A rental firm hires out crop-spraying drones to farms and contractors by the day. It wants a folding six-rotor machine, because its pilots and training are set up for six rotors. Hirers are strangers to the machine. They land hard, fill in a hurry, hose it down at night and drive it home over farm tracks in a pickup. The firm mends machines at the field's edge and loses a day's hire for each one that goes back to the depot.

The drone carries crop-protection liquids and foliar feeds, which corrode and leave a sticky film, in full sun and dust. It must use the packs the firm already owns: 44.4 V, 22 Ah, 145 × 250 × 88 mm, 6.2 kg. Spraying has to go on until the tank is practically empty, also while the machine leans in forward flight.

| Need | Target or limit |
|---|---|
| Yearly volume | 2,000 |
| Liquid | 16 L, 16 kg |
| Mass with pack, tank empty | 25 kg at most |
| Flight, fully loaded | 9 min at 4.5 kW average |
| Spray rate at 3 bar | 4 L/min at least |
| Spread, ready to fly | 2.7 m at most |
| Packed | within 1.1 × 1.1 × 0.85 m |
| Filler mouth | 75 mm at least |
| Liquid left at 10° lean | 0.5 L at most |
| Hard landing | twice full weight, nothing bent |
| Washing | low-pressure hose, electronics dry |
| Pack change | no tools |
| Blade or motor change | metric hex keys only |
| Price without pack | €6,000 at most |

**Design reasoning**

**Thirty-eight kilograms on six rotors**

I allow 22 kg for the machine with its pack, so it takes off at 38 kg. That is 373 N, or 62 N a rotor in hover. A loaded sprayer also needs thrust to stop a descent and to steer, so I size each rotor for 150 N. Together they give 900 N, 2.4 times the weight.

A 762 mm propeller makes its hover thrust at about 2,550 rpm and 2.3 N·m. Six of them take 6 × 2.3 × 267 = 3.7 kW at the shafts, which leaves 0.8 kW of the 4.5 kW for losses and electronics. Nine minutes at 4.5 kW use 675 Wh of the pack's 977 Wh. The rotor axes stand 824 mm from the centre and from each other, with 62 mm between discs, and the spread is 2 × (824 + 381) = 2,410 mm. The 2.7 m limit would allow 858 mm propellers, but each arm would then be 96 mm longer, and the way I fold them makes the whole machine that much taller. At 38 kg the smaller rotor meets the power figure on paper, but narrowly; its thrust and torque have to be measured.

The motor is an outrunner, built round a bought stator and magnet ring, and drives the hub directly. It gives 2.6 N·m continuously against 2.3 in hover, or 2.5 at the 41.4 kg as drawn, and 6 N·m at peak against 5.8 at 4,000 rpm. Both margins are thin, and that speed takes 40 V before losses, so heat and speed on a low pack have to be measured. At 100 rpm/V it makes 0.095 N·m per ampere, so the peak takes 61 A, or about 65 A with losses, from an 80 A controller. Two 6001 bearings in a turned tower carry the shaft.

**Which way the arms fold**

The fold lies 288 mm from the centre, and the rotor 536 mm beyond it. If the arms swung sideways on upright pins, each would run past its neighbour's fold, only 288 mm away, and the arms would need two levels. I fold them down like an umbrella instead. The pin is 618 mm above the floor and the arm's far end reaches 599 mm from the joint, so at 85° it hangs about 20 mm clear of the ground. This sets the height of the legs. With the blades swung alongside the arms, the machine packs into about 0.94 m across and 0.73 m high.

A level pin also settles the joint. I put it 27 mm below the tube's axis, so that thrust presses the two end faces together above it. Full thrust makes 150 × 0.536 = 80 N·m. Over about 45 mm that puts 1.8 kN into a 6 mm pin in double shear, 32 MPa. The latch on top carries nothing in flight. On the ground it holds up the arm: about 7 N·m over 54 mm, or 130 N, and twice that in the hard landing. A hirer can see that it is shut and work it with a thumb.

Both hinge halves are forged 7075, milled and reamed. The latch is a die casting.

**Tubes and plates that can be bought again**

Carbon tubes would save about 0.4 kg over the six outer arms. The price and the hirers decide against them: drawn 6061 costs less, and a bent tube shows its damage. The outer tube is 35 × 1 mm. At the mouth of the hinge it sees 150 N × 481 mm = 72 N·m, or 82 MPa. The inner one sees 100 N·m at its clamp. A 1 mm wall would stand at 114 MPa there, so I give it 2 mm, which brings it to 62 MPa.

Each inner tube sits in a slit clamp, sawn from an extrusion, between two 3 mm laser-cut plates. Four M4 bolts pass through both plates, and the two on the slit side draw the clamp shut. A die-cast centre frame would replace all this with one piece, but at 2,000 a year its large die weighs on the price, and one cracked corner would scrap the frame.

The plates sit in two ASA mouldings. Vacuum-formed covers would have cheaper tools, but they can't give the lap, the tabs and the bosses. The canopy laps 4 mm over a lip of the lower shell, foam collars seal the arms, and a foam strip seals the bottom plate.

**Heat out at the pods**

Six controllers in a closed bay would heat each other. I put each one in its pod, bonded to a finned A380 casting under the propeller. Only two supply wires and a throttle lead then have to pass the fold. They run 23 mm above the pin, so folding takes up 23 × 1.48 rad = 34 mm, which lies as waves in the outer tube.

**Blades that give way**

The blades pivot between two stamped hub plates, so they pack alongside the arm and swing back if they strike something. At 4,000 rpm a blade pulls 0.07 kg × 0.165 m × 419² = 2 kN. A stepped steel bush passes this into both plates. The eye of the blade has about 90 mm² beside the bush, which makes 22 MPa on average. That moulded glass-filled nylon bears this isn't shown: the peak at the hole, heat, moisture and fatigue have to be worked out, and the bending in the neck needs a spin test. Laid-up carbon blades would be stiffer, but blades are what hirers break most, and the price doesn't allow it.

**Sixteen litres between the legs**

The tank hangs under the centre and the pack lies on it. The filler stands ahead of the pack, so one can be filled while the other stays in place. Tank, liquid, pack and pump come to about 24 kg, or 600 N at full thrust. Two wings on the tank rest in bent channels clamped to the legs, so the lower flanges carry the load and the screws only locate it.

The tank is rotationally moulded in HDPE. Blow moulding would be quicker, but its tool is dearer and 2,000 a year is slow work for it. The floor falls to the outlet at 12° from the front and 15° from the rear, so it still drains at a 10° lean. The filler mouth is 85 mm.

A bought diaphragm pump of 5 L/min feeds a flow meter, an anti-drip valve and two off-centre tips that pass 4.7 L/min at 3 bar. Spray bars under the rotors would lay a more even swath, but they are long, they bend, and they would have to fold too. The swath is less even without them; how much must be measured, and the firm asked whether it will do.

The legs are 20 × 1.5 mm tubes, splayed 20°. A landing at twice full weight puts 187 N on each foot, 202 mm outboard of the socket's mouth. Unbraced, that is 38 N·m and 101 MPa. A cross brace 140 mm above the floor leaves 64 N acting over 130 mm below it, or 22 MPa.

**Putting it together and keeping it going**

Clamps, lower shell and legs go on the bottom plate first, then the power board. The arms come complete, with their wires drawn through, and slide into their clamps. The top plate closes these, and the six arm leads plug into the board. The tank slides into its rails from the front, with the pump already under it. The propellers go on last.

The pack drops between four lips under two hook-and-loop straps and has one plug. A blade comes out after four M3 and two M5 screws. A motor takes two cover screws, one plug and four screws from below.

**Against the brief**

- Volume, 2,000 a year: not shown. The processes suit it, but cycle times and capacity have to be worked out, also for 12,000 of each hinge half. Moulds and dies are bought where the shape needs them, and the frame plates are cut without any.
- Liquid, 16 L: not shown; the calculation leaves little to spare, so it has to be repeated for the thickest moulded wall, and proved by filling.
- Mass, 25 kg: not met as drawn; I allow 22 kg, but the parts add up to 25.4: 6.2 for the pack, 7.8 for the pods with their propellers, 4.6 for the arms and 6.8 for frame, legs and tank. The dampers named below come on top, so parts must be lightened; what plates, hinges and pod castings can give up is to be worked out.
- Flight, 9 min at 4.5 kW: not met as drawn; at 22 kg it is met on paper with 69% of the pack, and has to be flown. At 25.4 kg the shafts alone would take 3.7 × (41.4/38)^1.5 = 4.2 kW, which leaves 0.3 kW for losses and electronics, less than half of what I allow. If lightening doesn't reach 22 kg, the machine must get the 858 mm propellers, which take 762/858 of the power, and stronger motors to turn them.
- Spray rate, 4 L/min: 4.7 by the tips' rating; the pump's flow at that pressure is to be tested.
- Spread, 2.7 m: met, 2.41.
- Packed size: met, 0.94 m across and 0.73 m high.
- Filler mouth, 75 mm: met, 85.
- Liquid left, 0.5 L: to be tested.
- Hard landing: to be tested; the sum above gives 22 MPa in the legs at 38 kg, and 24 MPa at the 41.4 kg as drawn, with all four feet down. A landing on one skid or one foot must be worked out first.
- Washing: to be tested.
- Corrosive, sticky liquids, sun and dust: not shown. The motors are open to them; motors, seals and plastics need tests, and the controllers' heat in full sun a sum.
- Pack without tools; blade and motor with hex keys: met.
- Price: not costed. Aluminium tubes and plates, moulded blades and the rotationally moulded tank serve it.

The weak spots are mostly in handling. Nothing brakes the fold: by estimate, an arm that is let fall takes its outer tube close to yield, so arms must be lowered by hand and inspected after a drop. A falling arm can also hurt whoever stands beside it, so each fold must get a damper that lets the arm sink slowly; its force and its place at the joint have to be worked out, and six of them add mass and cost. The model that follows doesn't have these dampers yet, nor any saving in mass or the 858 mm propellers and their stronger motors, and it can't be released until the dampers are in and both mass and flight power are settled. No clip holds the folded blades, only washer friction, so they can swing on a rough road. Six slotted foam blocks therefore come with the machine. One is strapped on each arm for the drive and holds its two blades there; it has to come off before they are opened, and stays on the ground. The model shows the machine ready to fly, so the blocks aren't drawn. Only the folded arms' own weight keeps them down, so a strap for them must be added. A failed controller is bonded in, and is changed together with its pod casting. Its leads run back to the board and the flight controller, so this has to be tried at the field's edge.

design.py (build123d, millimetres) builds the pieces and their assembly, and ends with product, the parts list, where each made piece names the folder of its shop programs. Its other words: bodies: what moves as one, the first standing still; joins: how the copies of a body hold; joints: a tree, each at 0 in the pose drawn; stops: copies that meet at the end of a range; springs: their two ends; cables: drawn only; order: each copy with the way it comes from, and how far; show: about six seconds of the product at work; carries: the load of its use; yearly: how many are made in a year; spec: the ratings, loads, sizes and flows of such a product; drives: what moves each axis; tools: tool points with their payload; balances: it walks, flies, swims or balances. Part 1 of 4:

FILE: design.py
"""Six-rotor crop sprayer, 16 L: plate frame in two shells, six folding arms with motor pods, tank and battery between the legs."""
import functools
import math
from typing import NamedTuple

from build123d import *


class Bore(NamedTuple):
    """A drilled hole: where it starts, the way it goes, its finished diameter and its depth; finish is "tap" or "ream"."""
    at: tuple
    along: tuple
    d: float
    depth: float
    finish: str = ""


class Neck(NamedTuple):
    """A neck with a coarse moulded thread: the diameters over the thread and at its root, and the hole cut in its end."""
    d: float
    root: float
    pitch: float
    length: float
    bore: float


class Connector(NamedTuple):
    """A keyed socket and plug: their section, the heights of the socket's base and nose and of the plug's back, and the pitch of the poles."""
    thick: float
    wide: float
    base: float
    nose: float
    top: float
    pitch: float


def sin(degrees):
    return math.sin(math.radians(degrees))


def cos(degrees):
    return math.cos(math.radians(degrees))


def tan(degrees):
    return math.tan(math.radians(degrees))


def polar(radius, degrees):
    return radius * cos(degrees), radius * sin(degrees)


def corners(x, y):
    return [(x, y), (-x, y), (-x, -y), (x, -y)]


UP, DOWN = (0, 0, 1), (0, 0, -1)
STANDING = (Align.CENTER, Align.CENTER, Align.MIN)

# ---- Layout: the nose is toward -y, arm 1 lies along +x
ARMS = range(6)
ARM_STEP = 60
ARM_Z = 645  # arm axes above the floor
ROTOR_R = 824
FOLD_R = 288  # joint face of each fold
FOLD_ANGLE = 85
PROP_ANGLES = (80, 98, 98, 163, 136, 114)
DRAFT = 1.5
CLEAR = {2.5: 2.9, 3: 3.4, 4: 4.5, 5: 5.5}  # clearance holes

# ---- Shells: z = 0 is their seam, level with the arm axes
SHELL_WALL, BELLY_WALL, LAP_H, LAP_PLAY = 2, 3.2, 4, 0.05  # the canopy laps over a lip of the lower shell, so that water runs off
SHELL_QUARTER = [(0, -187), (56, -162), (112, -130), (146, -64), (146, -44), (165, -31)]  # plan, from the nose to a side arm
SHELL_CORNER = 10
CROWN_Z = 84
CROWN_FALL, CROWN_TILT = 51, 0.02  # from the crown to DOME_Y; the tail lies lower than the nose
DOME_X, DOME_Y = 175, 200
RIDGE_SLOPE, SIDE_FALL = 0.11, 25  # the roof's fall from its centre crease, and its camber at DOME_X
RIBS = ((92, 60), (128, 80))  # x of each step in the roof: amidships, and at DOME_Y
RIB_HEIGHT, RIB_WIDTH = (7, 2), 6
BILGE_Z, BELLY_Z, BELLY_SCALE = -24, -40, 0.87
ARM_HOLE = 39  # it squeezes the arm's foam collar by a third
SHELL_SCREW_Z, TAB_W, TAB_H, TAB_T = 14, 10, 20, 2.9
SHELL_BOSSES = corners(22, 146) + corners(118, 38)
LEG_PLAY = 0.8  # round each leg socket; these gaps drain the belly, which lies below the sealed bay
CABLE_PORTS, GROMMET_D, GROMMET_LIP = [(38, 0), (-38, 0)], 40, 2.2  # the plugs pass through them
RIM_SEAL_INSET, RIM_SEAL, RIM_SEAL_GAP = 8.3, (4, 3), 2  # a foam strip between the bottom plate and a ledge in the lower shell
AERIAL_Y, WHIP_Z = 54, -13
WINDOW_D, WINDOW_L, WINDOW_Y = 20, 10, -189

# ---- Centre frame, about the same origin
PLATE_T, HATCH_T = 3, 2
BAY = 22  # half the room between the plates
PLATE_INSET = 7
TOP_LOBE = [(138, -42), (156, -29), (156, 29), (138, 42)]
OPENING_R, HATCH_R = 72, 88
HATCH_SCREWS = [polar(80, a) for a in (30, 150, 210, 330)]
HATCH_SLOTS, HATCH_SLOT = corners(26, 42), (30, 8)
ROOT_R, ROOT_L, ROOT_W, ROOT_WALL, ROOT_FLANGE = 92, 62, 56, 2.5, 5.5
ROOT_BOLTS = [(ROOT_R + ROOT_L / 2 + x, y) for x, y in corners(24, 23.5)]
ROOT_SCREWS = [(ROOT_R + ROOT_L / 2, y) for _, y in ROOT_BOLTS[::2]]  # they hold a clamp on the bottom plate until the top plate is on
ROOT_STOP, ROOT_CROSS_X, ROOT_CROSS_HOLE = 2, 12, 9  # a shoulder sets each arm's length, and a cross screw clocks and retains it
WEEP_HOLES = [(0, -76), (0, 76)]
SPLIT = 0.4  # each half of a split clamp stops this short of the middle
COLLAR_D, COLLAR_T = 41, 14  # it lies against the root clamp and seals the arm in the shells, which stand furthest out at the front and rear arms
BUNG_X, BUNG_T, BUNG_SLOT, BUNG_Z = ROOT_R + 20, 8, (11.4, 4.5), 4  # it seals the arm's bore round the wires
BUNG_WIRES = [(4.5, -3.4), (4.5, 1.2), (2, 4.6)]  # plus, minus and throttle side by side in its slot, each as diameter and y
CLINCH_NUT = {3: (4.2, 0.9, 6.3, 1.5), 4: (5.4, 0.9, 7.9, 2)}  # hole, length of shank, body, height
BOARD_R, BOARD_T, STANDOFF_H = 67, 3, 10  # the board lifts out through the top plate
BOARD_Z = STANDOFF_H - BAY
BOARD_SCREWS = [polar(60, a) for a in (30, 150, 210, 330)]
SOCKET_R, XT90, XT90_HOLE = 58, Connector(10, 21, 8, 18, 28, 11), 5
REGULATOR_SOCKET_Y, XT30, XT30_HOLE = 60, Connector(5.2, 10.2, 3, 8, 14, 5), 1.8
BATTERY_LEADS, PUMP_LEADS = (20, 7.2), (6, 1.5)  # pitch and size of their holes in the board
BATTERY_WIRES = [(10, 0, BATTERY_LEADS[0] / 2), (10, 0, -BATTERY_LEADS[0] / 2), (2, -13, 0)]  # in their grommet: plus, minus and data, each as diameter, x and y
HARNESS_WIRES = [(2, -4, 12), (3, 0, PUMP_LEADS[0] / 2), (3, 0, -PUMP_LEADS[0] / 2), (2, -4, -12)]  # flow meter, and the pump's plus, minus and throttle
CONTROLLER, CONTROLLER_PAD_T = (48, 72, 22), 2
MODULE, MODULE_Y = (36, 30, 13), 106
SATELLITE = (56, 40, 14)
CAMERA_Y, BRACKET_T, BRACKET_W, BRACKET_FOOT, BRACKET_H = -158, 1.5, 24, 22, 32
CAMERA_SCREW_X, BRACKET_SCREW_Y = 6, 14

# ---- Arms
TUBE_D, TUBE_WALL, INNER_WALL = 35, 1, 2  # at full thrust, 84 MPa in the outer tube and 64 in the inner one
TUBE_SEAT = TUBE_D + 0.08  # a drawn tube slides in, and the pinch screws take up the play
COLLAR_WALL = (COLLAR_D - TUBE_D + 0.5) / 2  # stretched over the tube
BARREL_D, BARREL_L, BARREL_END, BARREL_BORE = 41, 55, 6, 28  # a hinge half: x from its joint face
PIN_Z, PIN_D, KNUCKLE_R = -27, 6, 6
FORK_W, TONGUE_W, SIDE_PLAY = 30, 14, 0.05
FORK_FLOOR = -20.6
HEEL_DROP, HEEL_PAD = 13, 6  # the last 6 mm of the heel lie flat on the fork's floor when the arm has been let down
HEEL = (FORK_FLOOR - PIN_Z + HEEL_DROP * cos(FOLD_ANGLE)) / sin(FOLD_ANGLE)
HEEL_FLANK = [(-KNUCKLE_R, PIN_Z), (HEEL_PAD / tan(FOLD_ANGLE) - HEEL, PIN_Z - HEEL_DROP + HEEL_PAD), (-HEEL, PIN_Z - HEEL_DROP)]
FORGE_DRAFT, FORGE_STOCK, GUSSET_L = 3, 1, 25
DISC_D, CHEEK_DISC_D, END_MILL_D = 40, 50, 12  # the cutters whose run-outs stay in the pieces
FORK_END, SLIT_END, SLIT_W, SLIT_Z = 14, 26, 1.5, -36.5
PINCH_X, PINCH_Z, PINCH_W, PINCH_EDGE = (36, 49), -24.5, 14, 4.5
PINCH_SLIT = 0.8  # in hinges and pods: the lugs meet at their tips once the tube is gripped, so that the screws can't crush it
CROSS_X, CROSS_Y = 24, 22
EAR_W, EAR_R, EAR_FLOOR = 24, 4.4, 21
CATCH, LATCH_PIVOT, DOWEL_D = (6, 27), (22, 26), 4  # the pivot lies below the line of pull, so that load draws the hook in
LATCH_W, LATCH_BACK, LATCH_TOP, LATCH_T, LATCH_TAIL, LATCH_EYE_R, LATCH_ANGLE = 13.5, 36, 34, 3, 68, 4.6, 10
LATCH_FOOT = (3, 8)  # it rests on a pad of the outer half, and keeps the ramp above the catch while the arm is folded
HOOK_Z, HOOK_PLAY = 24.8, 0.2
SPRING_X, SPRING_D, SPRING_WIRE, SPRING_FREE, PEG_D = 46, 8, 0.7, 13.5, 6
SPRING_L = LATCH_TOP - LATCH_T - EAR_FLOOR
PEG_H = 2.63  # the two pegs meet at the end of the stroke
ANTENNA_R, ANTENNA_D, ANTENNA_H, PEDESTAL_Z = 187, 20, 41, 30
RING_WALL, RING_SLIT, RING_EARS = 3, 3, 11  # moulded pinch rings
ANTENNA_CLAMP_L, TANK_CLAMP_L = 16, 16

# ---- Pods: the origin is where the rotor's axis meets the arm's
POD_HALF, POD_BARREL_R, POD_WALL = 44, 20, 2
TUB_R, TUB_Z, TUB_RIM = 43, 15, 40
NOSE_X, NOSE_W, NOSE_Z, COVER_H, COVER_WALL, COVER_HOLE = -80, 46, 22, 12, 2, CLEAR[3]
TUBE_STOP, POD_CROSS_X, WIRE_HOLE = 40, 28, 16
WIRE_SLOT = 15  # open to the tube's end, so that the pod pulls off with its leads
DRAINS = [(3.5, -30), (3.5, 30)]
POD_PINCH_X, POD_SLIT_END, SPOT_D = (-20, 4), 28, 8
PINCH_STOP_X, PINCH_STOP_W = 5.5, 4  # a rib on each side of a pinch screw; sawn through, it gives the pads on which the lugs meet
POD_FINS, HUMP_W = (-14, -7, 0, 7, 14), 25  # the controller is bonded on the hump over the tube, and the fins shed its heat
ESC_Z, ESC = 22, (58, 42, 13)
PHASE_X, PHASE_Z, MOTOR_PLUG = -67, 25, Connector(8, 22, 2, 9, 17.5, 6.5)  # the motor's plug lies under the cover
JST_PH, JST_HOLE = Connector(4.5, 6, 2, 5, 8, 2), 0.8  # behind the lamp board
BASE_SCREWS = [polar(36.5, a) for a in (55, 125, 235, 305)]
COVER_SCREWS = [(NOSE_X + 13, y) for y in (-17, 17)]
LENS_D, LENS_H, LENS_WALL = 38, 19, 2
SERVICE_PORT_Z = 30  # a screw above the lens closes the port by which the tub is blown dry
LAMP_D, LAMP_T, LAMP_SCREWS = 33, 1.6, [(0, -12), (0, 12)]
MOTOR_D, DECK_Z = 89, 46
BEARING = (12, 28, 8)  # 6001
BEARING_Z = (43, 64)
SEAT_R, JOURNAL_D = BEARING[1] / 2 - 0.008, BEARING[0] - 0.02  # N7 and f6: the outer rings are pressed in, and the shaft slides through the inner ones
PRELOAD_WASHER = (16.8, 12.2, 0.8)  # at its working height under the bell; it preloads both bearings while the retaining compound in their bores cures
TOWER_D, TOWER_BORE, STATOR_SEAT_D, BASE_PILOT_D = 36, 25, 42, 63
PHASE_HOLE_X, PHASE_HOLE = -29, 15  # closed with silicone round the three wires
STATOR_D, STATOR_Z, STATOR_H, SLOTS, POLES = 81, 51, 20, 36, 42
YOKE_Z, YOKE_BORE, MAGNET_BORE = (47.5, 77), 86.4, 82
BELL_TOP, BELL_WEB, BOSS_D, HUB_Z = 83, 2, 32, 89
VENTS, VENT_D, VENT_Z = 30, 3.3, 79.2  # air enters under the magnet ring and rises through the stator's slots
SHAFT_COLLAR, PILOT_D, PILOT_H = (15, 2), 10, 7
CIRCLIP_GROOVE, CIRCLIP_Z = (11.5, 1.1), BEARING_Z[0] - 1  # DIN 471 for a 12 mm shaft

# ---- Propellers, 30 in: 63 N and 2.3 N m at 2,550 rpm in hover, 155 N and 5.8 N m at 4,000 rpm
PIVOT_R, HUB_END_R, HUB_MID_R, HUB_T = 32, 12, 15, 3
HUB_SCREWS = [polar(11.5, a) for a in (45, 135, 225, 315)]
SPACER_EDGE = 0.4
HUB_SLOT_X, HUB_SLOT = 16.5, (11, 6)
SPACER_D, BLADE_ROOT_T = 30, 6.5
BLADE_WASHER, WAVE_WASHER, WAVE_GAP = (20, 10.2, 1), (20, 10.5), 0.7  # the wave washer, 1.1 high when free, is squeezed to this gap and sets the blade's friction
HUB_GAP = BLADE_ROOT_T + 2 * BLADE_WASHER[2] + WAVE_GAP
BUSH_D, BUSH_SPIGOT, BUSH_PLAY = 10, (7, HUB_T - 0.2), 0.05  # its spigots take the blade's 2 kN pull into both plates
BLADE_Z = HUB_Z + HUB_T + BLADE_WASHER[2] + BLADE_ROOT_T / 2
BLADE_SWING = (117.5, 120.5)  # backward and forward, until the neck meets the spacer
# from the pivot, leading edge, trailing edge, pitch angle, thickness
BLADE_ROWS = [(0.5, 11.2, -11.2, 0, 5.6), (10, 12, -12.2, 0, 5.7), (22, 12.8, -15, 2, 5.9), (40, 15, -27, 13, 5.9), (65, 18, -39, 20, 5.4), (92, 19, -41, 21, 4.8),
              (135, 19, -39, 18, 4.2), (190, 17, -31, 14, 3.7), (250, 14, -23, 12, 3), (300, 11, -17, 10, 2.4), (332, 7, -14, 9, 2), (349, 2, -12, 9, 1.6)]
TRAILING_EDGE, CAMBER, BLADE_NECK = 0.8, 0.05, 42  # along the neck a full section runs out into the aerofoil

# ---- Landing gear
SPLAY, LEG_Y, LEG_D, GEAR_WALL = 20, 70, 20, 1.5
SKID_X, SKID_L, SLEEVE_D, SLEEVE_L = 322, 456, 36, 136
SKID_Z = SLEEVE_D / 2
SLEEVE_WALL = (SLEEVE_D - LEG_D + 0.5) / 2  # stretched over the skid
BRACE_Z, BRACE_D, BRACE_WALL, BRACE_GAP = 140, 16, 1, 14
LEG_TOP_Z = ARM_Z - BAY - PLATE_T
SOCKET_D, SOCKET_L, SOCKET_STOP, SOCKET_BOLT, SOCKET_BOSS = 27, 50, 9, 38, 14.5  # lengths down the leg's axis
SOCKET_BORE = LEG_D + 0.1
SOCKET_FLANGE, SOCKET_SCREWS = (31, 39, 5), corners(11, 15)
LEG_L = round((LEG_TOP_Z - SKID_Z) / cos(SPLAY) - SOCKET_STOP - LEG_D / 2, 1)
TEE_L, TEE_WALL, TEE_WEB, BRACE_BRANCH, LEG_BRANCH = 40, 3, 4.4, 38, 52
SKID_BOLT, FOOT_BOLT, BRACE_BOLT = (0, 0, 14.8), (0, 40, 14.8), (*polar(27, 90 - SPLAY), 12.3)  # a tee's seats for the bolts through skid, leg and brace


def leg_x(z):
    return SKID_X - (z - SKID_Z) * tan(SPLAY)


BRACE_L = round(2 * (leg_x(BRACE_Z) - BRACE_GAP))

# ---- Tank: z = 0 is the top of the two wings by which it lies in its rails
LEDGE_Z, TANK_WALL, TANK_EDGE = 382, 3, 9
TANK_BAR = 0.03  # it is vented and lies before the pump, so it bears only its own head
TANK_TOP, TANK_FLOOR, TANK_HALF, TANK_REAR = 52, -112, 172, 182
SUMP_Z, SUMP_REAR, SUMP_SLOPES = -132, -5, (12, 15)  # the floor falls to the outlet from both ends, as steeply as the aircraft leans
TANK_SECTION = [(84, SUMP_Z), (TANK_HALF, -34), (TANK_HALF, 0), (138, 0), (124, TANK_TOP)]
TANK_WAIST, TANK_BOW, TANK_STERN = 100, 37, 40  # the sides run straight for this far each way, then turn in by these angles
BROW_Y, BROW_SLOPE, CHIN_Y, CHIN_SLOPE = -112, 15, -150, 30
FILLER_Y, FILLER_R, SHOULDER_Z = -261, 54, 86
DUCT_W, DUCT_Z, DUCT_SLOPE = 18, 50.5, 30  # a hollow ridge leads the air from under the roof, through both beads, to the filler
BEAD_R, BEAD_DEPTH = 16, 12  # two beads across the roof carry the battery
SHELF_X, SHELF_Y, SHELF_Z = 140, -52, -25  # a rebate under each wing, open to the rear, takes the rail's lower flange
BAFFLE_X, BAFFLE_Y, BAFFLE_Z, BAFFLE_W = 45, -82, -46, 24  # a fold in each side of the floor damps the surge
FILLER_NECK = Neck(d=100, root=95, pitch=6, length=22, bore=85)
OUTLET_Y, OUTLET_NECK = -30, Neck(d=40, root=36.6, pitch=4, length=18, bore=24)
NECK_TURNS, CAP_TURNS, CAP_PLAY = 2, 1.5, 0.4
CAP_WALL, FILLER_CAP_H, OUTLET_CAP_H, SEAL_T, SEAL_SQUEEZE = 3, 21, 17, 2, 0.3
VENT_HOLE, PORT_D, PORT_PITCH, PORT_L = 6, 13.16, 1.337, 8  # the port is G1/4
INSERT_D, INSERT_DEPTH, INSERT_FLANGE = 9, 10, 3  # the inserts sit in blind pockets, so that no fixing pierces the wall
RAIL_INSERTS = corners(152.5, 49.5)
TRAY_INSERTS = [(x, 45 + y) for x, y in corners(30, 100)]
STANDOFF_L, PUMP_INSERT_Y = 30, 30  # the pump's plate lies level: on its front inserts, and on standoffs under the rear ones
PUMP_INSERTS = [(x, y) for y in (PUMP_INSERT_Y, PUMP_INSERT_Y + STANDOFF_L / tan(SUMP_SLOPES[1])) for x in (52, -52)]
SHEET_T, BEND_R = 2, 2
TANK_CLAMP_Z, RAIL_X, RAIL_T, RAIL_BEND_R = 406, (145, 171), 3, 3
RAIL_CRADLE, RAIL_LIP_X = 80, 150  # the channel that the wing lies in: its length, and the edge of its lower flange
RAIL_WASHER = (9, 4.3, 0.8)
LIMITER = (6, 4.3, RING_EARS - 0.3)  # a sleeve through a tank clamp's ears takes the bolt's preload
BATTERY, BATTERY_Y, BATTERY_HEAD = (145, 250, 88), -86, 24
TRAY, TRAY_Y = (140, 244), BATTERY_Y + BATTERY[1] / 2
LIP_H, LIP_PLAY, LIP_W = 18, 0.5, (70, 110)  # lips at both sides and both ends locate the pack
PAD, PAD_X = (24, 236, 5), 56
LEAD_TIE_Z, HARNESS_TIE_Z, TIE_W, TIE_T = 535, 450, 4.8, 1.2
STRAP_Y, STRAP_W, STRAP_T = (-20, 112), 25, 1.2
PUMP_Y, PUMP_DROP, PUMP_SCREWS = 58, 33, [(x, 14 + y) for x, y in corners(36, 30)]
METER, METER_DROP, METER_SCREWS = (-90, 131), 16, [(-20, 0), (20, 0)]
SEALED_PLUG = Connector(8, 16, 2, 8, 16, 4)  # three poles, on pump and flow meter
NOZZLE_Y, NOZZLE_SCREWS = 205, [(0, -20), (0, 20)]
PUMP_PLATE = [(62, 22), (62, 156), (12, 234), (-12, 234), (-62, 156), (-118, 156), (-118, 112), (-62, 84), (-62, 22)]


# ======== Sketches and features that several pieces share
def outline(points, radius=0, plane=Plane.XY):
    """A polygon with rounded corners."""
    with BuildSketch(plane) as sketch:
        turn = sum(a[0] * b[1] - b[0] * a[1] for a, b in zip(points, [*points[1:], points[0]]))
        Polygon(*(points if turn > 0 else points[::-1]), align=None)
        if radius:
            fillet(sketch.vertices(), radius)
    return sketch.sketch


def half_section(points):
    """The half section of a round piece, as (radius, z)."""
    return outline(points, plane=Plane.XZ)


def oblong(x0, x1, y0, y1):
    return [(x0, y0), (x1, y0), (x1, y1), (x0, y1)]


def inset(points, by):
    """An anticlockwise polygon with every side moved inward."""
    moved = []
    for before, here, after in zip([points[-1], *points], points, [*points[1:], points[0]]):
        a, b = (Vector(here) - Vector(before)).normalized(), (Vector(after) - Vector(here)).normalized()
        shift = Vector(-a.Y - b.Y, a.X + b.X) * (by / (1 + a.dot(b)))
        moved.append((here[0] + shift.X, here[1] + shift.Y))
    return moved


def rod(at, along, d, length, end_d=None, mode=Mode.ADD):
    """A round boss or bore in the open part; with end_d, a cone."""
    with Locations(Plane(at, z_dir=along)):
        if end_d is None:
            Cylinder(d / 2, length, align=STANDING, mode=mode)
        else:
            Cone(d / 2, end_d / 2, length, align=STANDING, mode=mode)


def drill(bores):
    """Drills the open part."""
    for bore in bores:
        rod(bore.at, bore.along, bore.d, bore.depth, mode=Mode.SUBTRACT)


def blind_tap(bores, pitch):
    """Tapped holes that run on at their core size and end in the drill's point."""
    for bore in bores:
        core, depth = bore.d - pitch, bore.depth + 3.5 * pitch
        drill([bore._replace(depth=bore.depth + 2 * pitch), bore._replace(d=core, depth=depth)])
        rod(Vector(bore.at) + Vector(bore.along) * depth, bore.along, core, core / 2 * tan(31), 0, Mode.SUBTRACT)


def ring(outside, bore, height):
    with BuildPart() as piece:
        with BuildSketch():
            Circle(outside / 2)
            Circle(bore / 2, mode=Mode.SUBTRACT)
        extrude(amount=height)
    return piece.part


def on_arms(points):
    """Points given for arm 1, repeated for all six."""
    return [(x * cos(ARM_STEP * k) - y * sin(ARM_STEP * k), x * sin(ARM_STEP * k) + y * cos(ARM_STEP * k)) for k in ARMS for x, y in points]


# ======== Shells
SHELL_SIDE = SHELL_QUARTER + [(x, -y) for x, y in SHELL_QUARTER[:0:-1]]
SHELL_PLAN = SHELL_SIDE + [(-x, -y) for x, y in SHELL_SIDE]


def shell_sites():
    """Where the canopy is screwed on: planes at the seam, x pointing out of the wall and y up."""
    sites = []
    for side, share in ((0, 0.6), (2, 0.5)):
        for sx, sy in corners(1, 1):
            a, b = (Vector(sx * x, sy * y) for x, y in SHELL_QUARTER[side:side + 2])
            out = (b - a).normalized().cross(Vector(UP)) * (sx * sy)
            sites.append(Plane(a + (b - a) * share, x_dir=out, z_dir=out.cross(Vector(UP))))
    return sites


def shell_screw_seats():
    return [Plane(site.from_local_coords((-SHELL_SCREW_Z * tan(DRAFT), SHELL_SCREW_Z)), z_dir=site.x_dir * cos(DRAFT) + Vector(UP) * sin(DRAFT)) for site in shell_sites()]


CANOPY_HOLES = [Bore(tuple(seat.origin), tuple(-seat.z_dir), CLEAR[3], SHELL_WALL + 1) for seat in shell_screw_seats()]
SHELL_HOLES = [Bore(tuple(seat.offset(-SHELL_WALL).origin), tuple(-seat.z_dir), 4, TAB_T + 1) for seat in shell_screw_seats()]
SHELL_HOLES += [Bore((s * SHELL_QUARTER[3][0], -AERIAL_Y, WHIP_Z), (-s, 0, 0), 2.5, BELLY_WALL + 1.5) for s in (1, -1)]


def roof_section(y, wall):
    """The canopy's roof across the body: a crease in the middle and two steps on each side."""
    far = (y / DOME_Y) ** 2
    step = RIB_HEIGHT[0] + (RIB_HEIGHT[1] - RIB_HEIGHT[0]) * far
    ribs = [middle + (end - middle) * far - 0.45 * wall for middle, end in RIBS]
    spans = [(0, ribs[0] - RIB_WIDTH / 2), (ribs[0] + RIB_WIDTH / 2, ribs[1] - RIB_WIDTH / 2), (ribs[1] + RIB_WIDTH / 2, DOME_X)]
    crown = CROWN_Z - CROWN_FALL * far - CROWN_TILT * y - wall * (1.03 + 0.14 * far)
    with BuildSketch(Plane.XZ.offset(-y)) as section:
        with BuildLine():
            for side in (1, -1):
                arcs = [[(side * x, crown - RIDGE_SLOPE * x - SIDE_FALL * (x / DOME_X) ** 2 - level * step) for x in (a, (a + b) / 2, b)] for level, (a, b) in enumerate(spans)]
                for arc, onward in zip(arcs, [arcs[1][0], arcs[2][0], (side * DOME_X, BELLY_Z)]):
                    ThreePointArc(*arc)
                    Line(arc[2], onward)
            Line((-DOME_X, BELLY_Z), (DOME_X, BELLY_Z))
        make_face()
    return section.sketch


@functools.cache
def canopy_body(wall=0):
    """The canopy as a solid; with a wall, the room in it."""
    with BuildPart() as body:
        extrude(outline(inset(SHELL_PLAN, wall * (1 - tan(DRAFT))), SHELL_CORNER, Plane.XY.offset(-wall)), CROWN_Z + 10, taper=DRAFT)
        loft([roof_section(DOME_Y * k / 2, wall) for k in range(-2, 3)], mode=Mode.INTERSECT)
    return body.part


@functools.cache
def belly_body(wall=0):
    """The lower shell as a solid; with a wall, the room in it."""
    floor, top = [(x * BELLY_SCALE, y * BELLY_SCALE) for x, y in SHELL_PLAN], 2 * wall
    with BuildPart() as body:
        loft([outline(inset(SHELL_PLAN, wall - top * tan(DRAFT)), SHELL_CORNER, Plane.XY.offset(top)),
              outline(inset(SHELL_PLAN, wall - BILGE_Z * tan(DRAFT)), SHELL_CORNER, Plane.XY.offset(BILGE_Z + 0.2 * wall)),
              outline(inset(floor, 0.3 * wall), SHELL_CORNER, Plane.XY.offset(BELLY_Z + 0.8 * wall))], ruled=True)
    return body.part


# What passes through the seam: the arms, the camera window and the two antenna leads
SEAM_HOLES = [Bore(polar(156, ARM_STEP * k), polar(1, ARM_STEP * k), ARM_HOLE, 18) for k in ARMS] + [Bore((0, WINDOW_Y), (0, 1), WINDOW_D + 0.1, 16)]
SEAM_HOLES += [Bore((side * 140, AERIAL_Y), (side, 0), 2, 9) for side in (1, -1)]


@functools.cache
def seam_openings():
    with BuildPart() as openings:
        for hole in SEAM_HOLES:
            rod(*hole[:4])
    return openings.part


def make_canopy(holes=CANOPY_HOLES):
    with BuildPart() as canopy:
        add(canopy_body())
        add(canopy_body(SHELL_WALL), mode=Mode.SUBTRACT)
        add(seam_openings(), mode=Mode.SUBTRACT)
        drill(holes)
    return canopy.part


def make_lower_shell(holes=SHELL_HOLES):
    face = -SHELL_WALL - LAP_PLAY
    tip = face - TAB_H * tan(DRAFT)
    tab = [(face, 0), (tip, TAB_H), (tip - TAB_T, TAB_H), (tip - TAB_T - 0.5, BILGE_Z - 2), (-1.8, BILGE_Z + 0.5), (-1.2, 0)]
    seat = Plane.XY.offset(-BAY - PLATE_T - RIM_SEAL_GAP)
    with BuildPart() as ledge:
        add(belly_body())
        split(bisect_by=seat, keep=Keep.BOTTOM)
        extrude(-outline(inset(SHELL_PLAN, RIM_SEAL_INSET + RIM_SEAL[0] - 0.6), SHELL_CORNER, seat).face(), -BELLY_Z / 3, taper=3, mode=Mode.SUBTRACT)
    with BuildSketch() as leg_opening:  # round the socket's flange and its leaning barrel
        with Locations((-1, 0)):
            RectangleRounded(SOCKET_FLANGE[0] + 2 + 2 * LEG_PLAY, SOCKET_FLANGE[1] + 2 * LEG_PLAY, 2)
        with Locations(((-BAY - PLATE_T - BELLY_Z) * tan(SPLAY), 0)):
            Circle(SOCKET_D / 2 / cos(SPLAY) + LEG_PLAY)
    with BuildPart() as shell:
        add(belly_body())
        extrude(outline(inset(SHELL_PLAN, -face), SHELL_CORNER), LAP_H, taper=DRAFT)
        add(belly_body(BELLY_WALL), mode=Mode.SUBTRACT)
        add(ledge.part)
        for site in shell_sites():  # tabs that locate the canopy and take its screws
            with BuildPart():
                extrude(outline(tab, plane=site), TAB_W, both=True)
                extrude(outline(corners(12, TAB_W / 2 + 1), plane=Plane(site.origin + Vector(0, 0, BELLY_Z), site.x_dir, UP)), 70, taper=1, mode=Mode.INTERSECT)
        for x, y in SHELL_BOSSES:
            rod((x, y, BELLY_Z + 1), UP, 6.8, -BAY - PLATE_T - BELLY_Z - 1, 6.2)
            rod((x, y, -BAY - PLATE_T), DOWN, 2.4, 12, 2.2, Mode.SUBTRACT)
        add(seam_openings(), mode=Mode.SUBTRACT)
        for hole in SEAM_HOLES:  # the lip stops at each of them
            r = hole.d / 2 + 0.1
            gap = [(-r, 0), (r, 0), (r + 0.2, 2 * LAP_H), (-r - 0.2, 2 * LAP_H)]
            extrude(outline(gap, plane=Plane(hole.at, Vector(UP).cross(Vector(hole.along)), hole.along)), hole.depth, mode=Mode.SUBTRACT)
        with BuildSketch(Plane.XY.offset(BELLY_Z)):
            with Locations(*[Pos(x, y) * Rot(0, 0, 180 * (x < 0)) for x, y in corners(leg_x(LEG_TOP_Z), LEG_Y)]):
                add(leg_opening.sketch)
            with Locations(*CABLE_PORTS):
                Circle(GROMMET_D / 2)
        extrude(amount=BILGE_Z - BELLY_Z + 3, mode=Mode.SUBTRACT)
        drill(holes)
    return shell.part


def make_camera_window():
    """A tinted cup over the camera's lens; z = 0 is its front."""
    r = WINDOW_D / 2
    with BuildPart() as window:
        revolve(half_section([(0, 0), (r - 1.2, 0), (r - 0.2, 1), (r, WINDOW_L), (r - 2, WINDOW_L), (r - 2.15, 2), (0, 2)]), Axis.Z)
    return window.part


LEG_SCREWS = [(x + dx, y + dy) for x, y in corners(leg_x(LEG_TOP_Z), LEG_Y) for dx, dy in SOCKET_SCREWS]
BRACKET_SCREWS = [(x, CAMERA_Y + BRACKET_SCREW_Y) for x in (-CAMERA_SCREW_X, CAMERA_SCREW_X)]
BOTTOM_HOLES = {CLINCH_NUT[4][0]: on_arms(ROOT_BOLTS), CLINCH_NUT[3][0]: BRACKET_SCREWS, CLEAR[4]: LEG_SCREWS,
                CLEAR[3]: BOARD_SCREWS + SHELL_BOSSES + on_arms(ROOT_SCREWS) + WEEP_HOLES}
TOP_HOLES = {CLEAR[4]: on_arms(ROOT_BOLTS), CLINCH_NUT[3][0]: HATCH_SCREWS, ROOT_CROSS_HOLE: on_arms([(ROOT_R + ROOT_CROSS_X, 0)])}
HATCH_HOLES = {CLEAR[3]: HATCH_SCREWS}


def pierce(holes):
    """Round holes in the open sketch, listed by diameter."""
    for d, places in holes.items():
        with Locations(*places):
            Circle(d / 2, mode=Mode.SUBTRACT)


def make_bottom_plate():
    with BuildPart() as plate:
        with BuildSketch():
            add(outline(inset(SHELL_PLAN, PLATE_INSET), 6))
            pierce({**BOTTOM_HOLES, GROMMET_D: CABLE_PORTS})
        extrude(amount=PLATE_T)
    return plate.part


def make_top_plate():
    with BuildPart() as plate:
        with BuildSketch():
            add(outline(on_arms(TOP_LOBE), 6))
            add(outline([polar(OPENING_R, 30 * k + 15) for k in range(12)], 40), mode=Mode.SUBTRACT)
            pierce(TOP_HOLES)
        extrude(amount=PLATE_T)
    return plate.part


def make_hatch():
    with BuildPart() as hatch:
        with BuildSketch():
            add(outline([polar(HATCH_R, 30 * k) for k in range(12)], 10))
            with Locations(*HATCH_SLOTS):
                SlotOverall(*HATCH_SLOT, mode=Mode.SUBTRACT)
            pierce(HATCH_HOLES)
        extrude(amount=HATCH_T)
    return hatch.part


ROOT_HOLES = [Bore((x - ROOT_R, y, BAY), DOWN, CLEAR[4], 2 * BAY) for x, y in ROOT_BOLTS] + [Bore((ROOT_CROSS_X, 0, BAY), DOWN, 4, ROOT_FLANGE, "tap")]
ROOT_HOLES += [Bore((x - ROOT_R, y, -BAY), UP, 3, ROOT_FLANGE, "tap") for x, y in ROOT_SCREWS]


def root_profile():
    """An arm's root clamp as extruded: a barrel between two flanges, hollow in its four corners."""
    side = TUBE_D / 2 + ROOT_WALL
    with BuildSketch() as voids:
        add(outline(corners(side - 2, BAY - 2.5)))
        Circle(side, mode=Mode.SUBTRACT)
        fillet(voids.vertices(), 1)
    with BuildSketch() as profile:
        quarter = [(side, BAY - ROOT_FLANGE), (ROOT_W / 2, BAY - ROOT_FLANGE), (ROOT_W / 2, BAY)]
        half = quarter + [(-y, z) for y, z in quarter[::-1]]
        add(outline(half + [(-y, -z) for y, z in half], 0.8))
        Circle(TUBE_D / 2 - INNER_WALL, mode=Mode.SUBTRACT)
        add(voids.sketch, mode=Mode.SUBTRACT)
    return profile.sketch


def make_root_clamp():
    """Bored to a shoulder and slit along one side, where two of the frame's bolts draw it shut."""
    with BuildPart() as clamp:
        extrude(Plane.YZ * root_profile(), ROOT_L, dir=(1, 0, 0))
        revolve(outline([(ROOT_STOP, 0), (ROOT_STOP, TUBE_SEAT / 2), (ROOT_L - 0.5, TUBE_SEAT / 2), (ROOT_L, TUBE_SEAT / 2 + 0.5), (ROOT_L, 0)]), Axis.X, mode=Mode.SUBTRACT)
        extrude(outline(oblong(0, ROOT_L, 0, ROOT_W)), SLIT_W / 2, both=True, mode=Mode.SUBTRACT)
        drill(ROOT_HOLES)
    return clamp.part


def make_arm_collar():
    return tube(COLLAR_D, COLLAR_WALL, COLLAR_T)


def make_tube_bung():
    with BuildPart() as bung:
        with BuildSketch():
            Circle(TUBE_D / 2 - INNER_WALL + 0.5)
            with Locations((0, BUNG_Z)):
                SlotOverall(*BUNG_SLOT, mode=Mode.SUBTRACT)
        extrude(amount=BUNG_T)
    return bung.part


def make_power_board():
    with BuildPart() as board:
        with BuildSketch():
            Circle(BOARD_R)
            pierce({3.2: BOARD_SCREWS, XT90_HOLE: on_arms([(SOCKET_R, s * XT90.pitch / 2) for s in (1, -1)]), XT30_HOLE: [(s * XT30.pitch / 2, REGULATOR_SOCKET_Y) for s in (1, -1)]})
            for (x, _), (pitch, hole) in zip(CABLE_PORTS, (BATTERY_LEADS, PUMP_LEADS)):
                pierce({hole: [(x, pitch / 2), (x, -pitch / 2)]})
        extrude(amount=BOARD_T)
    return board.part


def make_damping_pad():
    with BuildPart() as pad:
        extrude(outline(corners(CONTROLLER[0] / 2 - 2, CONTROLLER[1] / 2 - 2), 3), CONTROLLER_PAD_T)
    return pad.part


def make_camera_bracket():
    """An angle; its origin is under the face that the camera is screwed to."""
    with BuildPart() as bracket:
        with BuildSketch(Plane.YZ) as side:
            add(outline([(0, 0), (BRACKET_FOOT, 0), (BRACKET_FOOT, BRACKET_T), (BRACKET_T, BRACKET_T), (BRACKET_T, BRACKET_H), (0, BRACKET_H)]))
            fillet(side.vertices().sort_by_distance((BRACKET_T, BRACKET_T, 0))[0], BEND_R)
            fillet(side.vertices().sort_by_distance((0, 0, 0))[0], BEND_R + BRACKET_T)
        extrude(amount=BRACKET_W / 2, both=True)
        for x in (-CAMERA_SCREW_X, CAMERA_SCREW_X):
            drill([Bore((x, BRACKET_SCREW_Y, 0), UP, CLEAR[3], BRACKET_T), Bore((x, 0, BAY), (0, 1, 0), CLEAR[3], BRACKET_T)])
    return bracket.part


# ======== Arms
INNER_L = FOLD_R - BARREL_END - ROOT_R - ROOT_STOP
OUTER_L = ROTOR_R + TUBE_STOP - FOLD_R - BARREL_END
INNER_HOLES = [Bore((INNER_L + BARREL_END - CROSS_X, -TUBE_D / 2, 0), (0, 1, 0), 3.2, 3), Bore((ROOT_CROSS_X - ROOT_STOP, 0, TUBE_D / 2), DOWN, 4.1, 3)]
OUTER_HOLES = [Bore((x, TUBE_D / 2, 0), (0, -1, 0), 3.2, 3) for x in (CROSS_X - BARREL_END, OUTER_L - TUBE_STOP + POD_CROSS_X)]


def tube(d, wall, length, holes=()):
    """A tube along x from the origin."""
    with BuildPart() as piece:
        with BuildSketch(Plane.YZ):
            Circle(d / 2)
            Circle(d / 2 - wall, mode=Mode.SUBTRACT)
        extrude(amount=length)
        drill(holes)
    return piece.part


def make_inner_tube():
    return tube(TUBE_D, INNER_WALL, INNER_L, INNER_HOLES)


def make_outer_tube():
    with BuildPart() as arm:
        add(tube(TUBE_D, TUBE_WALL, OUTER_L, OUTER_HOLES))
        with BuildSketch():
            with Locations((OUTER_L, 0)):
                SlotCenterToCenter(2 * TUBE_STOP, WIRE_SLOT)
        extrude(amount=TUBE_D, mode=Mode.SUBTRACT)
    return arm.part


def lug(sketch, width, draft=DRAFT):
    """A lug across the parting plane y = 0, drafted to both sides."""
    extrude(sketch, width / 2, taper=draft)
    extrude(-sketch.face(), width / 2, taper=draft)


def forged_lug(sketch, width):
    with BuildPart() as forged:
        lug(sketch, width, FORGE_DRAFT)
        ends = forged.edges().group_by(Axis.Y)
        fillet(ends[0] + ends[-1], 1)
    return forged.part


def pinch_holes(xs):
    return [hole for x in xs for hole in (Bore((x, PINCH_W / 2 + 0.5, PINCH_Z), (0, -1, 0), CLEAR[4], PINCH_W / 2 + 0.5), Bore((x, 0, PINCH_Z), (0, -1, 0), 4, PINCH_W / 2 + 0.5, "tap"))]


def disc_cut(x0, x1, z, y0, y1, d=DISC_D):
    """What a disc cutter takes between y0 and y1 as its middle goes from x0 to x1."""
    with BuildSketch(Plane.XZ.offset(-y1)) as path:
        with Locations(((x0 + x1) / 2, z)):
            SlotCenterToCenter(abs(x1 - x0), d)
    extrude(path.sketch, y1 - y0, mode=Mode.SUBTRACT)


def knuckle_size(outer):
    """How far the finished knuckle stands before the joint face, and the height of its underside."""
    return (HEEL, PIN_Z - HEEL_DROP) if outer else (KNUCKLE_R, PIN_Z - KNUCKLE_R)


def hinge_profile(outer):
    """What milling leaves, seen along the pin: both end faces, and the knuckle, which has a heel on the outer half."""
    low, top = knuckle_size(outer)[1], (0, PIN_Z + KNUCKLE_R)
    with BuildSketch(Plane.XZ) as profile:
        with BuildLine():
            Polyline((0, low), (BARREL_L, low), (BARREL_L, BARREL_D), (0, BARREL_D), top)
            if outer:
                RadiusArc(top, (-KNUCKLE_R, PIN_Z), -KNUCKLE_R)
                Polyline(*HEEL_FLANK, (0, low))
            else:
                ThreePointArc(top, (-KNUCKLE_R, PIN_Z), (0, low))
        make_face()
    return profile.sketch


def ear_profile(x, z):
    with BuildSketch(Plane.XZ) as profile:
        with Locations((x, z / 2)):
            SlotCenterToCenter(z, 2 * EAR_R, rotation=90)
    return profile.sketch


def hinge_forging(outer):
    """A hinge half as it leaves the dies: solid, with stock on the faces that are milled."""
    front, low = (-abs(size) - 1.5 * FORGE_STOCK for size in knuckle_size(outer))
    knuckle = outline([(front, low), (6, low), (GUSSET_L, -8), (front, -8)], 3, Plane.XZ)
    pinch = outline(oblong(PINCH_X[0] - PINCH_EDGE, PINCH_X[1] + PINCH_EDGE, PINCH_Z - PINCH_EDGE, -12), PINCH_EDGE, Plane.XZ)
    near, far = -2 * FORGE_STOCK, BARREL_L + 2 * FORGE_STOCK
    ends = outline([(front - 8, -60), (far, -60), (far, BARREL_D), (near, BARREL_D), (near, -13), (front - 8, -34)], 3, Plane.XZ)
    with BuildPart() as body:
        with BuildSketch(Plane.YZ.offset(-GUSSET_L)):
            Circle(BARREL_D / 2)
        extrude(amount=2 * BARREL_L)
        for sketch, width in ((knuckle, (TONGUE_W if outer else FORK_W) + 2 * FORGE_STOCK), (ear_profile(*(LATCH_PIVOT if outer else CATCH)), EAR_W), (pinch, PINCH_W)):
            add(forged_lug(sketch, width))
            fillet(body.edges(Select.NEW), 2)
        add(forged_lug(ends, BARREL_D + 4), mode=Mode.INTERSECT)
        rod((CROSS_X, CROSS_Y - 4, 0), (0, 1, 0), 9, 4, 8)
        if outer:  # pad for the latch's foot; seat and peg for its spring
            lug(outline(oblong(LATCH_FOOT[0] - 1.5, LATCH_FOOT[1] + 1.5, 18, EAR_FLOOR + FORGE_STOCK), plane=Plane.XZ), 10, FORGE_DRAFT)
            lug(outline(oblong(SPRING_X - 5, SPRING_X + 5, 18, EAR_FLOOR), plane=Plane.XZ), 10, FORGE_DRAFT)
            rod((SPRING_X, 0, EAR_FLOOR - 1), UP, PEG_D, PEG_H + 1)
    return body.part


def pin_holes(ear):
    return [Bore((ear[0], EAR_W / 2, ear[1]), (0, -1, 0), DOWEL_D, EAR_W), Bore((0, FORK_W / 2, PIN_Z), (0, -1, 0), PIN_D, FORK_W, "ream")]


def latch_slot(outer):
    """Where the floor of the latch's slot begins and ends."""
    return (LATCH_FOOT[0] - 2, LATCH_PIVOT[0] + EAR_R) if outer else (CATCH[0] - EAR_R, CATCH[0] + EAR_R)


def machine_hinge(outer):
    """What both halves get: end faces and knuckle, tube socket, cable bore, pinch slit, latch slot and cross holes."""
    ear = LATCH_PIVOT if outer else CATCH
    extrude(hinge_profile(outer), BARREL_D, both=True, mode=Mode.INTERSECT)
    revolve(outline([(0, 0), (0, BARREL_BORE / 2 + 1), (1, BARREL_BORE / 2), (BARREL_END, BARREL_BORE / 2), (BARREL_END, TUBE_SEAT / 2),
                     (BARREL_L - 0.5, TUBE_SEAT / 2), (BARREL_L, TUBE_SEAT / 2 + 0.5), (BARREL_L, 0)]), Axis.X, mode=Mode.SUBTRACT)
    disc_cut(SLIT_END, BARREL_L + DISC_D, SLIT_Z, -PINCH_SLIT / 2, PINCH_SLIT / 2)
    disc_cut(*latch_slot(outer), EAR_FLOOR + DISC_D / 2, -TONGUE_W / 2, TONGUE_W / 2)
    drill([*pinch_holes(PINCH_X), Bore((CROSS_X, CROSS_Y, 0), (0, -1, 0), 3, 6, "tap"), *pin_holes(ear)])


def make_inner_hinge():
    with BuildPart() as hinge:
        add(hinge_forging(False))
        machine_hinge(False)
        disc_cut(-DISC_D, FORK_END, FORK_FLOOR - DISC_D / 2, -TONGUE_W / 2, TONGUE_W / 2)
        with BuildSketch(Plane.YZ):  # seats for the pin's head and nut
            with Locations(*[(side * (FORK_W + END_MILL_D) / 2, PIN_Z) for side in (1, -1)]):
                SlotCenterToCenter(2 * KNUCKLE_R + 2, END_MILL_D, rotation=90)
        extrude(amount=KNUCKLE_R + 1, both=True, mode=Mode.SUBTRACT)
    return hinge.part


def make_outer_hinge():
    cheek = TONGUE_W / 2 - SIDE_PLAY
    with BuildPart() as hinge:
        add(hinge_forging(True))
        machine_hinge(True)
        for y in (cheek, -cheek - 4):
            disc_cut(-DISC_D, FORK_END, FORK_FLOOR - CHEEK_DISC_D / 2, y, y + 4, CHEEK_DISC_D)
    return hinge.part


LATCH_HOLES = [Bore((LATCH_PIVOT[0], LATCH_W / 2, LATCH_PIVOT[1]), (0, -1, 0), DOWEL_D + 0.2, LATCH_W)]


def make_latch(holes=LATCH_HOLES):
    """A rocker on top of the fold: a ramped hook and a foot at one end, a thumb tail at the other."""
    hook, rest, under = -CATCH[0] - DOWEL_D / 2 - HOOK_PLAY, CATCH[1] + DOWEL_D / 2 + HOOK_PLAY, LATCH_TOP - LATCH_T
    x, z = LATCH_PIVOT
    foot = [(LATCH_FOOT[0] - 1, rest), (LATCH_FOOT[0], EAR_FLOOR), (LATCH_FOOT[1], EAR_FLOOR), (LATCH_FOOT[1] + 1, rest)]
    side = [(hook - 9, under), (hook - 2, HOOK_Z), (hook, HOOK_Z), (hook, rest), *foot, (x, rest), (x + 10, under), (LATCH_TAIL, under), (LATCH_TAIL, LATCH_TOP),
            (x + 8, LATCH_BACK), (hook - 5, LATCH_BACK)]
    with BuildSketch(Plane.XZ) as eye:
        with Locations(LATCH_PIVOT):
            Circle(LATCH_EYE_R)
    with BuildPart() as latch:
        lug(outline(side, 0.6, Plane.XZ), LATCH_W)
        lug(eye.sketch, LATCH_W)
        lug(outline([(x - 12, rest + 1), (x, z - 3), (x + 13, under + 1)], plane=Plane.XZ), 4)
        rod((SPRING_X, 0, under + 1), DOWN, PEG_D, PEG_H + 1)
        drill(holes)
    return latch.part


def make_latch_spring():
    return ring(SPRING_D, SPRING_D - 2 * SPRING_WIRE, SPRING_L)


def ring_bolt(bore):
    """How far a pinch ring's bolt stands from its axis."""
    return bore / 2 + RING_WALL + 5


def pinch_ring(bore, length, edge, pedestal=0):
    """A slit ring about z with two ears toward -x, in the open part."""
    ears = ring_bolt(bore) + edge
    with BuildSketch() as plan:
        Circle(bore / 2 + RING_WALL)
        add(outline(oblong(-ears, 0, -RING_EARS / 2, RING_EARS / 2), 1.5))
        if pedestal:
            add(outline(oblong(0, pedestal, -10, 10), 1.5))
    slit = outline(oblong(-ears - 1, 0, -RING_SLIT / 2, RING_SLIT / 2))
    for face in (plan.face(), -plan.face()):
        extrude(face, length / 2, taper=0.6)
    for face in (slit.face(), -slit.face()):
        extrude(face, length / 2, taper=-0.6, mode=Mode.SUBTRACT)
    Cylinder(bore / 2, length, mode=Mode.SUBTRACT)


ANTENNA_CLAMP_HOLES = [Bore((-ring_bolt(TUBE_D), RING_EARS / 2, 0), (0, -1, 0), CLEAR[3], RING_EARS), Bore((PEDESTAL_Z, 0, 0), (-1, 0, 0), CLEAR[4], RING_WALL + 1)]
TANK_CLAMP_HOLES = [Bore((-ring_bolt(LEG_D), RING_EARS / 2, 0), (0, -1, 0), LIMITER[0], RING_EARS),
                    Bore((0, LEG_D / 2 + RING_WALL, 0), (0, -1, 0), DOWEL_D, LEG_D + 2 * RING_WALL)]


def make_antenna_clamp(holes=ANTENNA_CLAMP_HOLES):
    window = outline(oblong(TUBE_D / 2 + RING_WALL, PEDESTAL_Z - RING_WALL, -7, 7), 1)
    with BuildPart() as clamp:
        pinch_ring(TUBE_D, ANTENNA_CLAMP_L, 5, PEDESTAL_Z)
        for face in (window.face(), -window.face()):  # room for the antenna's nut
            extrude(face, ANTENNA_CLAMP_L / 2, taper=-0.6, mode=Mode.SUBTRACT)
        drill(holes)
    return clamp.part


# ======== Pods
LAMP_SEAT = Plane((POD_HALF, 0, 0), x_dir=(-sin(DRAFT), 0, -cos(DRAFT)), z_dir=(cos(DRAFT), 0, -sin(DRAFT)))  # the drafted outer end
POD_CROSS_SEAT = Plane((POD_CROSS_X, CROSS_Y, 0), z_dir=(0, 1, 0))
SERVICE_PORT = LAMP_SEAT.location * Pos(-SERVICE_PORT_Z, 0, 0)
POD_HOLES = [Bore((x, y, TUB_RIM), DOWN, CLEAR[3], TUB_RIM - TUB_Z) for x, y in BASE_SCREWS]
POD_HOLES += [Bore((0, 0, ESC_Z), DOWN, WIRE_HOLE, 9), Bore(tuple(LAMP_SEAT.origin), tuple(-LAMP_SEAT.z_dir), 12, 8)]
POD_HOLES += [Bore((x, y, TUB_Z + POD_WALL), DOWN, 2.5, POD_WALL + 1) for x, y in DRAINS]
COVER_TAPS = [Bore((x, y, TUB_RIM), DOWN, 3, 7, "tap") for x, y in COVER_SCREWS]
POD_HOLES += [Bore(tuple(LAMP_SEAT.from_local_coords(at)), tuple(-LAMP_SEAT.z_dir), 2.5, 7, "tap") for at in LAMP_SCREWS]
POD_HOLES.append(Bore(tuple(SERVICE_PORT.position), tuple(-LAMP_SEAT.z_dir), 3, 6, "tap"))

def pod_body():
    """The outside of the mount: a saddle for the tube under a tub for the controller."""
    r, low = POD_BARREL_R, PINCH_Z - PINCH_EDGE
    with BuildPart() as saddle:
        with BuildSketch(Plane.YZ):
            with BuildLine():
                touch, top = (r * cos(DRAFT), -r * sin(DRAFT)), (r / cos(DRAFT) + TUB_RIM * tan(DRAFT), TUB_RIM)
                ThreePointArc((-touch[0], touch[1]), (0, -r), touch)
                Polyline(touch, top, (-top[0], top[1]), (-touch[0], touch[1]))
            make_face()
        extrude(amount=POD_HALF + 5, both=True)
        ends = [(s * (POD_HALF + z * tan(DRAFT)), z) for s, z in ((-1, low), (1, low), (1, TUB_RIM), (-1, TUB_RIM))]
        extrude(outline(ends, plane=Plane.XZ), TUB_R, both=True, mode=Mode.INTERSECT)
    with BuildPart() as body:
        add(saddle.part)
        rod((0, 0, TUB_RIM), DOWN, 2 * TUB_R, TUB_RIM - TUB_Z, 2 * (TUB_R - (TUB_RIM - TUB_Z) * tan(DRAFT)))
        extrude(-outline(oblong(NOSE_X, 0, -NOSE_W / 2, NOSE_W / 2), 7, Plane.XY.offset(TUB_RIM)).face(), TUB_RIM - NOSE_Z, taper=DRAFT)
        extrude(-outline(oblong(-28, 26, -PINCH_W / 2 - 0.6, PINCH_W / 2 + 0.6), 3, Plane.XY.offset(-15)).face(), -15 - low, taper=DRAFT)
        extrude(outline([(-1.8, low), (1.8, low), (1.3, -r - 0.3), (-1.3, -r - 0.3)], plane=Plane.YZ), POD_HALF, both=True, mode=Mode.SUBTRACT)  # between the two pinch lugs
        for x in (screw + side * PINCH_STOP_X for screw in POD_PINCH_X for side in (1, -1)):
            extrude(-outline(oblong(x - PINCH_STOP_W / 2, x + PINCH_STOP_W / 2, -PINCH_W / 4, PINCH_W / 4), plane=Plane.XY.offset(-r)).face(), -r - low, taper=2 * DRAFT)
        extrude(-outline(oblong(POD_CROSS_X - 5, POD_CROSS_X + 5, 15, CROSS_Y + 0.9), 2, Plane.XY.offset(TUB_Z + 1)).face(), TUB_Z + 6, taper=DRAFT)
        for x in POD_FINS:  # cooling fins, which also brace the tub
            with BuildPart():
                extrude(-outline(oblong(x - 1.5, x + 1.5, -TUB_R, TUB_R), plane=Plane.XY.offset(TUB_Z + 1)).face(), TUB_Z + 8, taper=DRAFT)
                extrude(outline([(-18, -7), (18, -7), (37, TUB_Z + 1), (-37, TUB_Z + 1)], plane=Plane.YZ), TUB_R, both=True, mode=Mode.INTERSECT)
    return body.part


def pod_room():
    """The tub's inside, round the tube's hump and the screw bosses."""
    rim, depth = Plane.XY.offset(TUB_RIM), TUB_RIM - TUB_Z - POD_WALL
    with BuildPart() as room:
        rod((0, 0, TUB_RIM), DOWN, 2 * (TUB_R - POD_WALL), depth, 2 * (TUB_R - POD_WALL - depth * tan(2.5)))
        extrude(-outline(inset(oblong(NOSE_X, 0, -NOSE_W / 2, NOSE_W / 2), POD_WALL), 4, rim).face(), TUB_RIM - NOSE_Z - POD_WALL, taper=2.5)
        extrude(-outline(corners(35, 18.6), 1, Plane.XY.offset(ESC_Z - 4)).face(), 6.5, taper=2.5)  # cores out the saddle's shoulders
        extrude(outline([(-16.2, 11), (16.2, 11), (HUMP_W / 2, ESC_Z), (-HUMP_W / 2, ESC_Z)], plane=Plane.YZ), TUB_R, both=True, mode=Mode.SUBTRACT)
        bosses = [outline(oblong(math.hypot(x, y) - 3.2, TUB_R + 6, -3.1, 3.1), 3, rim).rotate(Axis.Z, math.degrees(math.atan2(y, x))) for x, y in BASE_SCREWS]
        bosses += [Pos(x, y + math.copysign(6, y)) * outline(corners(3.2, 9.2), 3.1, rim) for x, y in COVER_SCREWS]
        for boss in bosses:
            extrude(-boss.face(), depth + 1, taper=-DRAFT, mode=Mode.SUBTRACT)
    return room.part


def make_pod_mount():
    with BuildPart() as mount:
        add(pod_body())
        add(pod_room(), mode=Mode.SUBTRACT)
        rod((TUBE_STOP, 0, 0), (-1, 0, 0), TUBE_SEAT, TUBE_STOP + POD_HALF + 2, mode=Mode.SUBTRACT)
        rod((0.5 - POD_HALF, 0, 0), (-1, 0, 0), TUBE_D, 1.5, TUBE_D + 3, Mode.SUBTRACT)
        disc_cut(-POD_HALF - DISC_D, POD_SLIT_END, SLIT_Z, -PINCH_SLIT / 2, PINCH_SLIT / 2)
        for x in POD_PINCH_X:  # spot faces
            rod((x, PINCH_W / 2, PINCH_Z), (0, 1, 0), SPOT_D, 2, mode=Mode.SUBTRACT)
        rod(POD_CROSS_SEAT.origin, (0, 1, 0), SPOT_D, 2, mode=Mode.SUBTRACT)
        drill([*POD_HOLES, *pinch_holes(POD_PINCH_X), Bore((POD_CROSS_X, CROSS_Y, 0), (0, -1, 0), 3, 6, "tap")])
        blind_tap(COVER_TAPS, 0.5)
    return mount.part


COVER_PLAN = oblong(NOSE_X, -20, -NOSE_W / 2, NOSE_W / 2)


def cover_room():
    with BuildPart() as room:
        extrude(outline(inset(COVER_PLAN, COVER_WALL), 5), COVER_H - COVER_WALL, taper=3)
        rod((0, 0, 0), UP, MOTOR_D + 1 + 2 * COVER_WALL, COVER_H, MOTOR_D + 3 + 2 * COVER_WALL, Mode.SUBTRACT)
        for x, y in COVER_SCREWS:
            rod((x, y, 0), UP, 10.4, COVER_H, 11.2, Mode.SUBTRACT)
    return room.part


def make_controller_cover():
    """A lid over the controller's capacitors, shaped round the motor; z = 0 is the tub's rim."""
    with BuildPart() as cover:
        extrude(outline(COVER_PLAN, 7), COVER_H, taper=3)
        fillet(cover.edges().group_by(Axis.Z)[-1], 2)
        rod((0, 0, 0), UP, MOTOR_D + 1, COVER_H, MOTOR_D + 3, Mode.SUBTRACT)
        add(cover_room(), mode=Mode.SUBTRACT)
        for x, y in COVER_SCREWS:  # wells for the screw heads
            rod((x, y, COVER_WALL), UP, 6.6, COVER_H, 7.2, Mode.SUBTRACT)
            rod((x, y, 0), UP, COVER_HOLE, COVER_WALL, mode=Mode.SUBTRACT)
    return cover.part


def lens_body(wall=0):
    r = LENS_D / 2 - wall
    with BuildPart() as body:
        Cone(r, r - (LENS_H - wall) * tan(4), LENS_H - wall, align=STANDING)
        fillet(body.edges().sort_by(Axis.Z)[-1], 11 - wall)
    return body.part


def lens_room():
    with BuildPart() as room:
        add(lens_body(LENS_WALL))
        for x, y in LAMP_SCREWS:
            with BuildSketch(Plane.XY.offset(LAMP_T)):
                with Locations((x, 1.5 * y)):
                    SlotCenterToCenter(abs(y), 8.6, rotation=90)
            extrude(amount=LENS_H, taper=-1, mode=Mode.SUBTRACT)
    return room.part


def make_lens():
    """A clear dome; two sunk bosses press the lamp board on the mount."""
    with BuildPart() as lens:
        add(lens_body())
        add(lens_room(), mode=Mode.SUBTRACT)
        for x, y in LAMP_SCREWS:
            with BuildSketch(Plane.XY.offset(LAMP_T + LENS_WALL)):
                with Locations((x, 1.5 * y)):
                    SlotCenterToCenter(abs(y), 5.2, rotation=90)
            extrude(amount=LENS_H, taper=-1, mode=Mode.SUBTRACT)
            rod((x, y, 0), UP, CLEAR[2.5], LAMP_T + LENS_WALL, mode=Mode.SUBTRACT)
    return lens.part


def make_lamp_board():
    with BuildPart() as board:
        with BuildSketch():
            Circle(LAMP_D / 2)
            pierce({2.7: LAMP_SCREWS})
        extrude(amount=LAMP_T)
    return board.part


TOWER_TOP = BEARING_Z[1] + BEARING[2]
BASE_HOLES = [Bore((x, y, TUB_RIM), UP, 3, DECK_Z - TUB_RIM, "tap") for x, y in BASE_SCREWS] + [Bore((PHASE_HOLE_X, 0, DECK_Z), DOWN, PHASE_HOLE, DECK_Z - TUB_RIM + 2)]
# half sections, each in the order in which a tool meets it from the end face
BASE_TOP = [(TOWER_D / 2 - 0.5, TOWER_TOP), (TOWER_D / 2, TOWER_TOP - 0.5), (TOWER_D / 2, STATOR_Z), (STATOR_SEAT_D / 2, STATOR_Z), (STATOR_SEAT_D / 2, DECK_Z),
            (MOTOR_D / 2 - 0.5, DECK_Z), (MOTOR_D / 2, DECK_Z - 0.5)]
BASE_UPPER_SEAT = [(SEAT_R + 0.5, TOWER_TOP), (SEAT_R, TOWER_TOP - 0.5), (SEAT_R, BEARING_Z[1]), (TOWER_BORE / 2, BEARING_Z[1])]
BASE_PILOT = [(BASE_PILOT_D / 2 - 0.5, TUB_RIM - 2), (BASE_PILOT_D / 2, TUB_RIM - 1.5), (BASE_PILOT_D / 2, TUB_RIM), (MOTOR_D / 2 - 0.5, TUB_RIM), (MOTOR_D / 2, TUB_RIM + 0.5)]
BASE_LOWER_SEAT = [(BASE_PILOT_D / 2 - 2.5, TUB_RIM - 2), (BASE_PILOT_D / 2 - 3.5, BEARING_Z[0]), (SEAT_R + 0.5, BEARING_Z[0]), (SEAT_R, BEARING_Z[0] + 0.5),
                   (SEAT_R, BEARING_Z[0] + BEARING[2]), (TOWER_BORE / 2, BEARING_Z[0] + BEARING[2])]
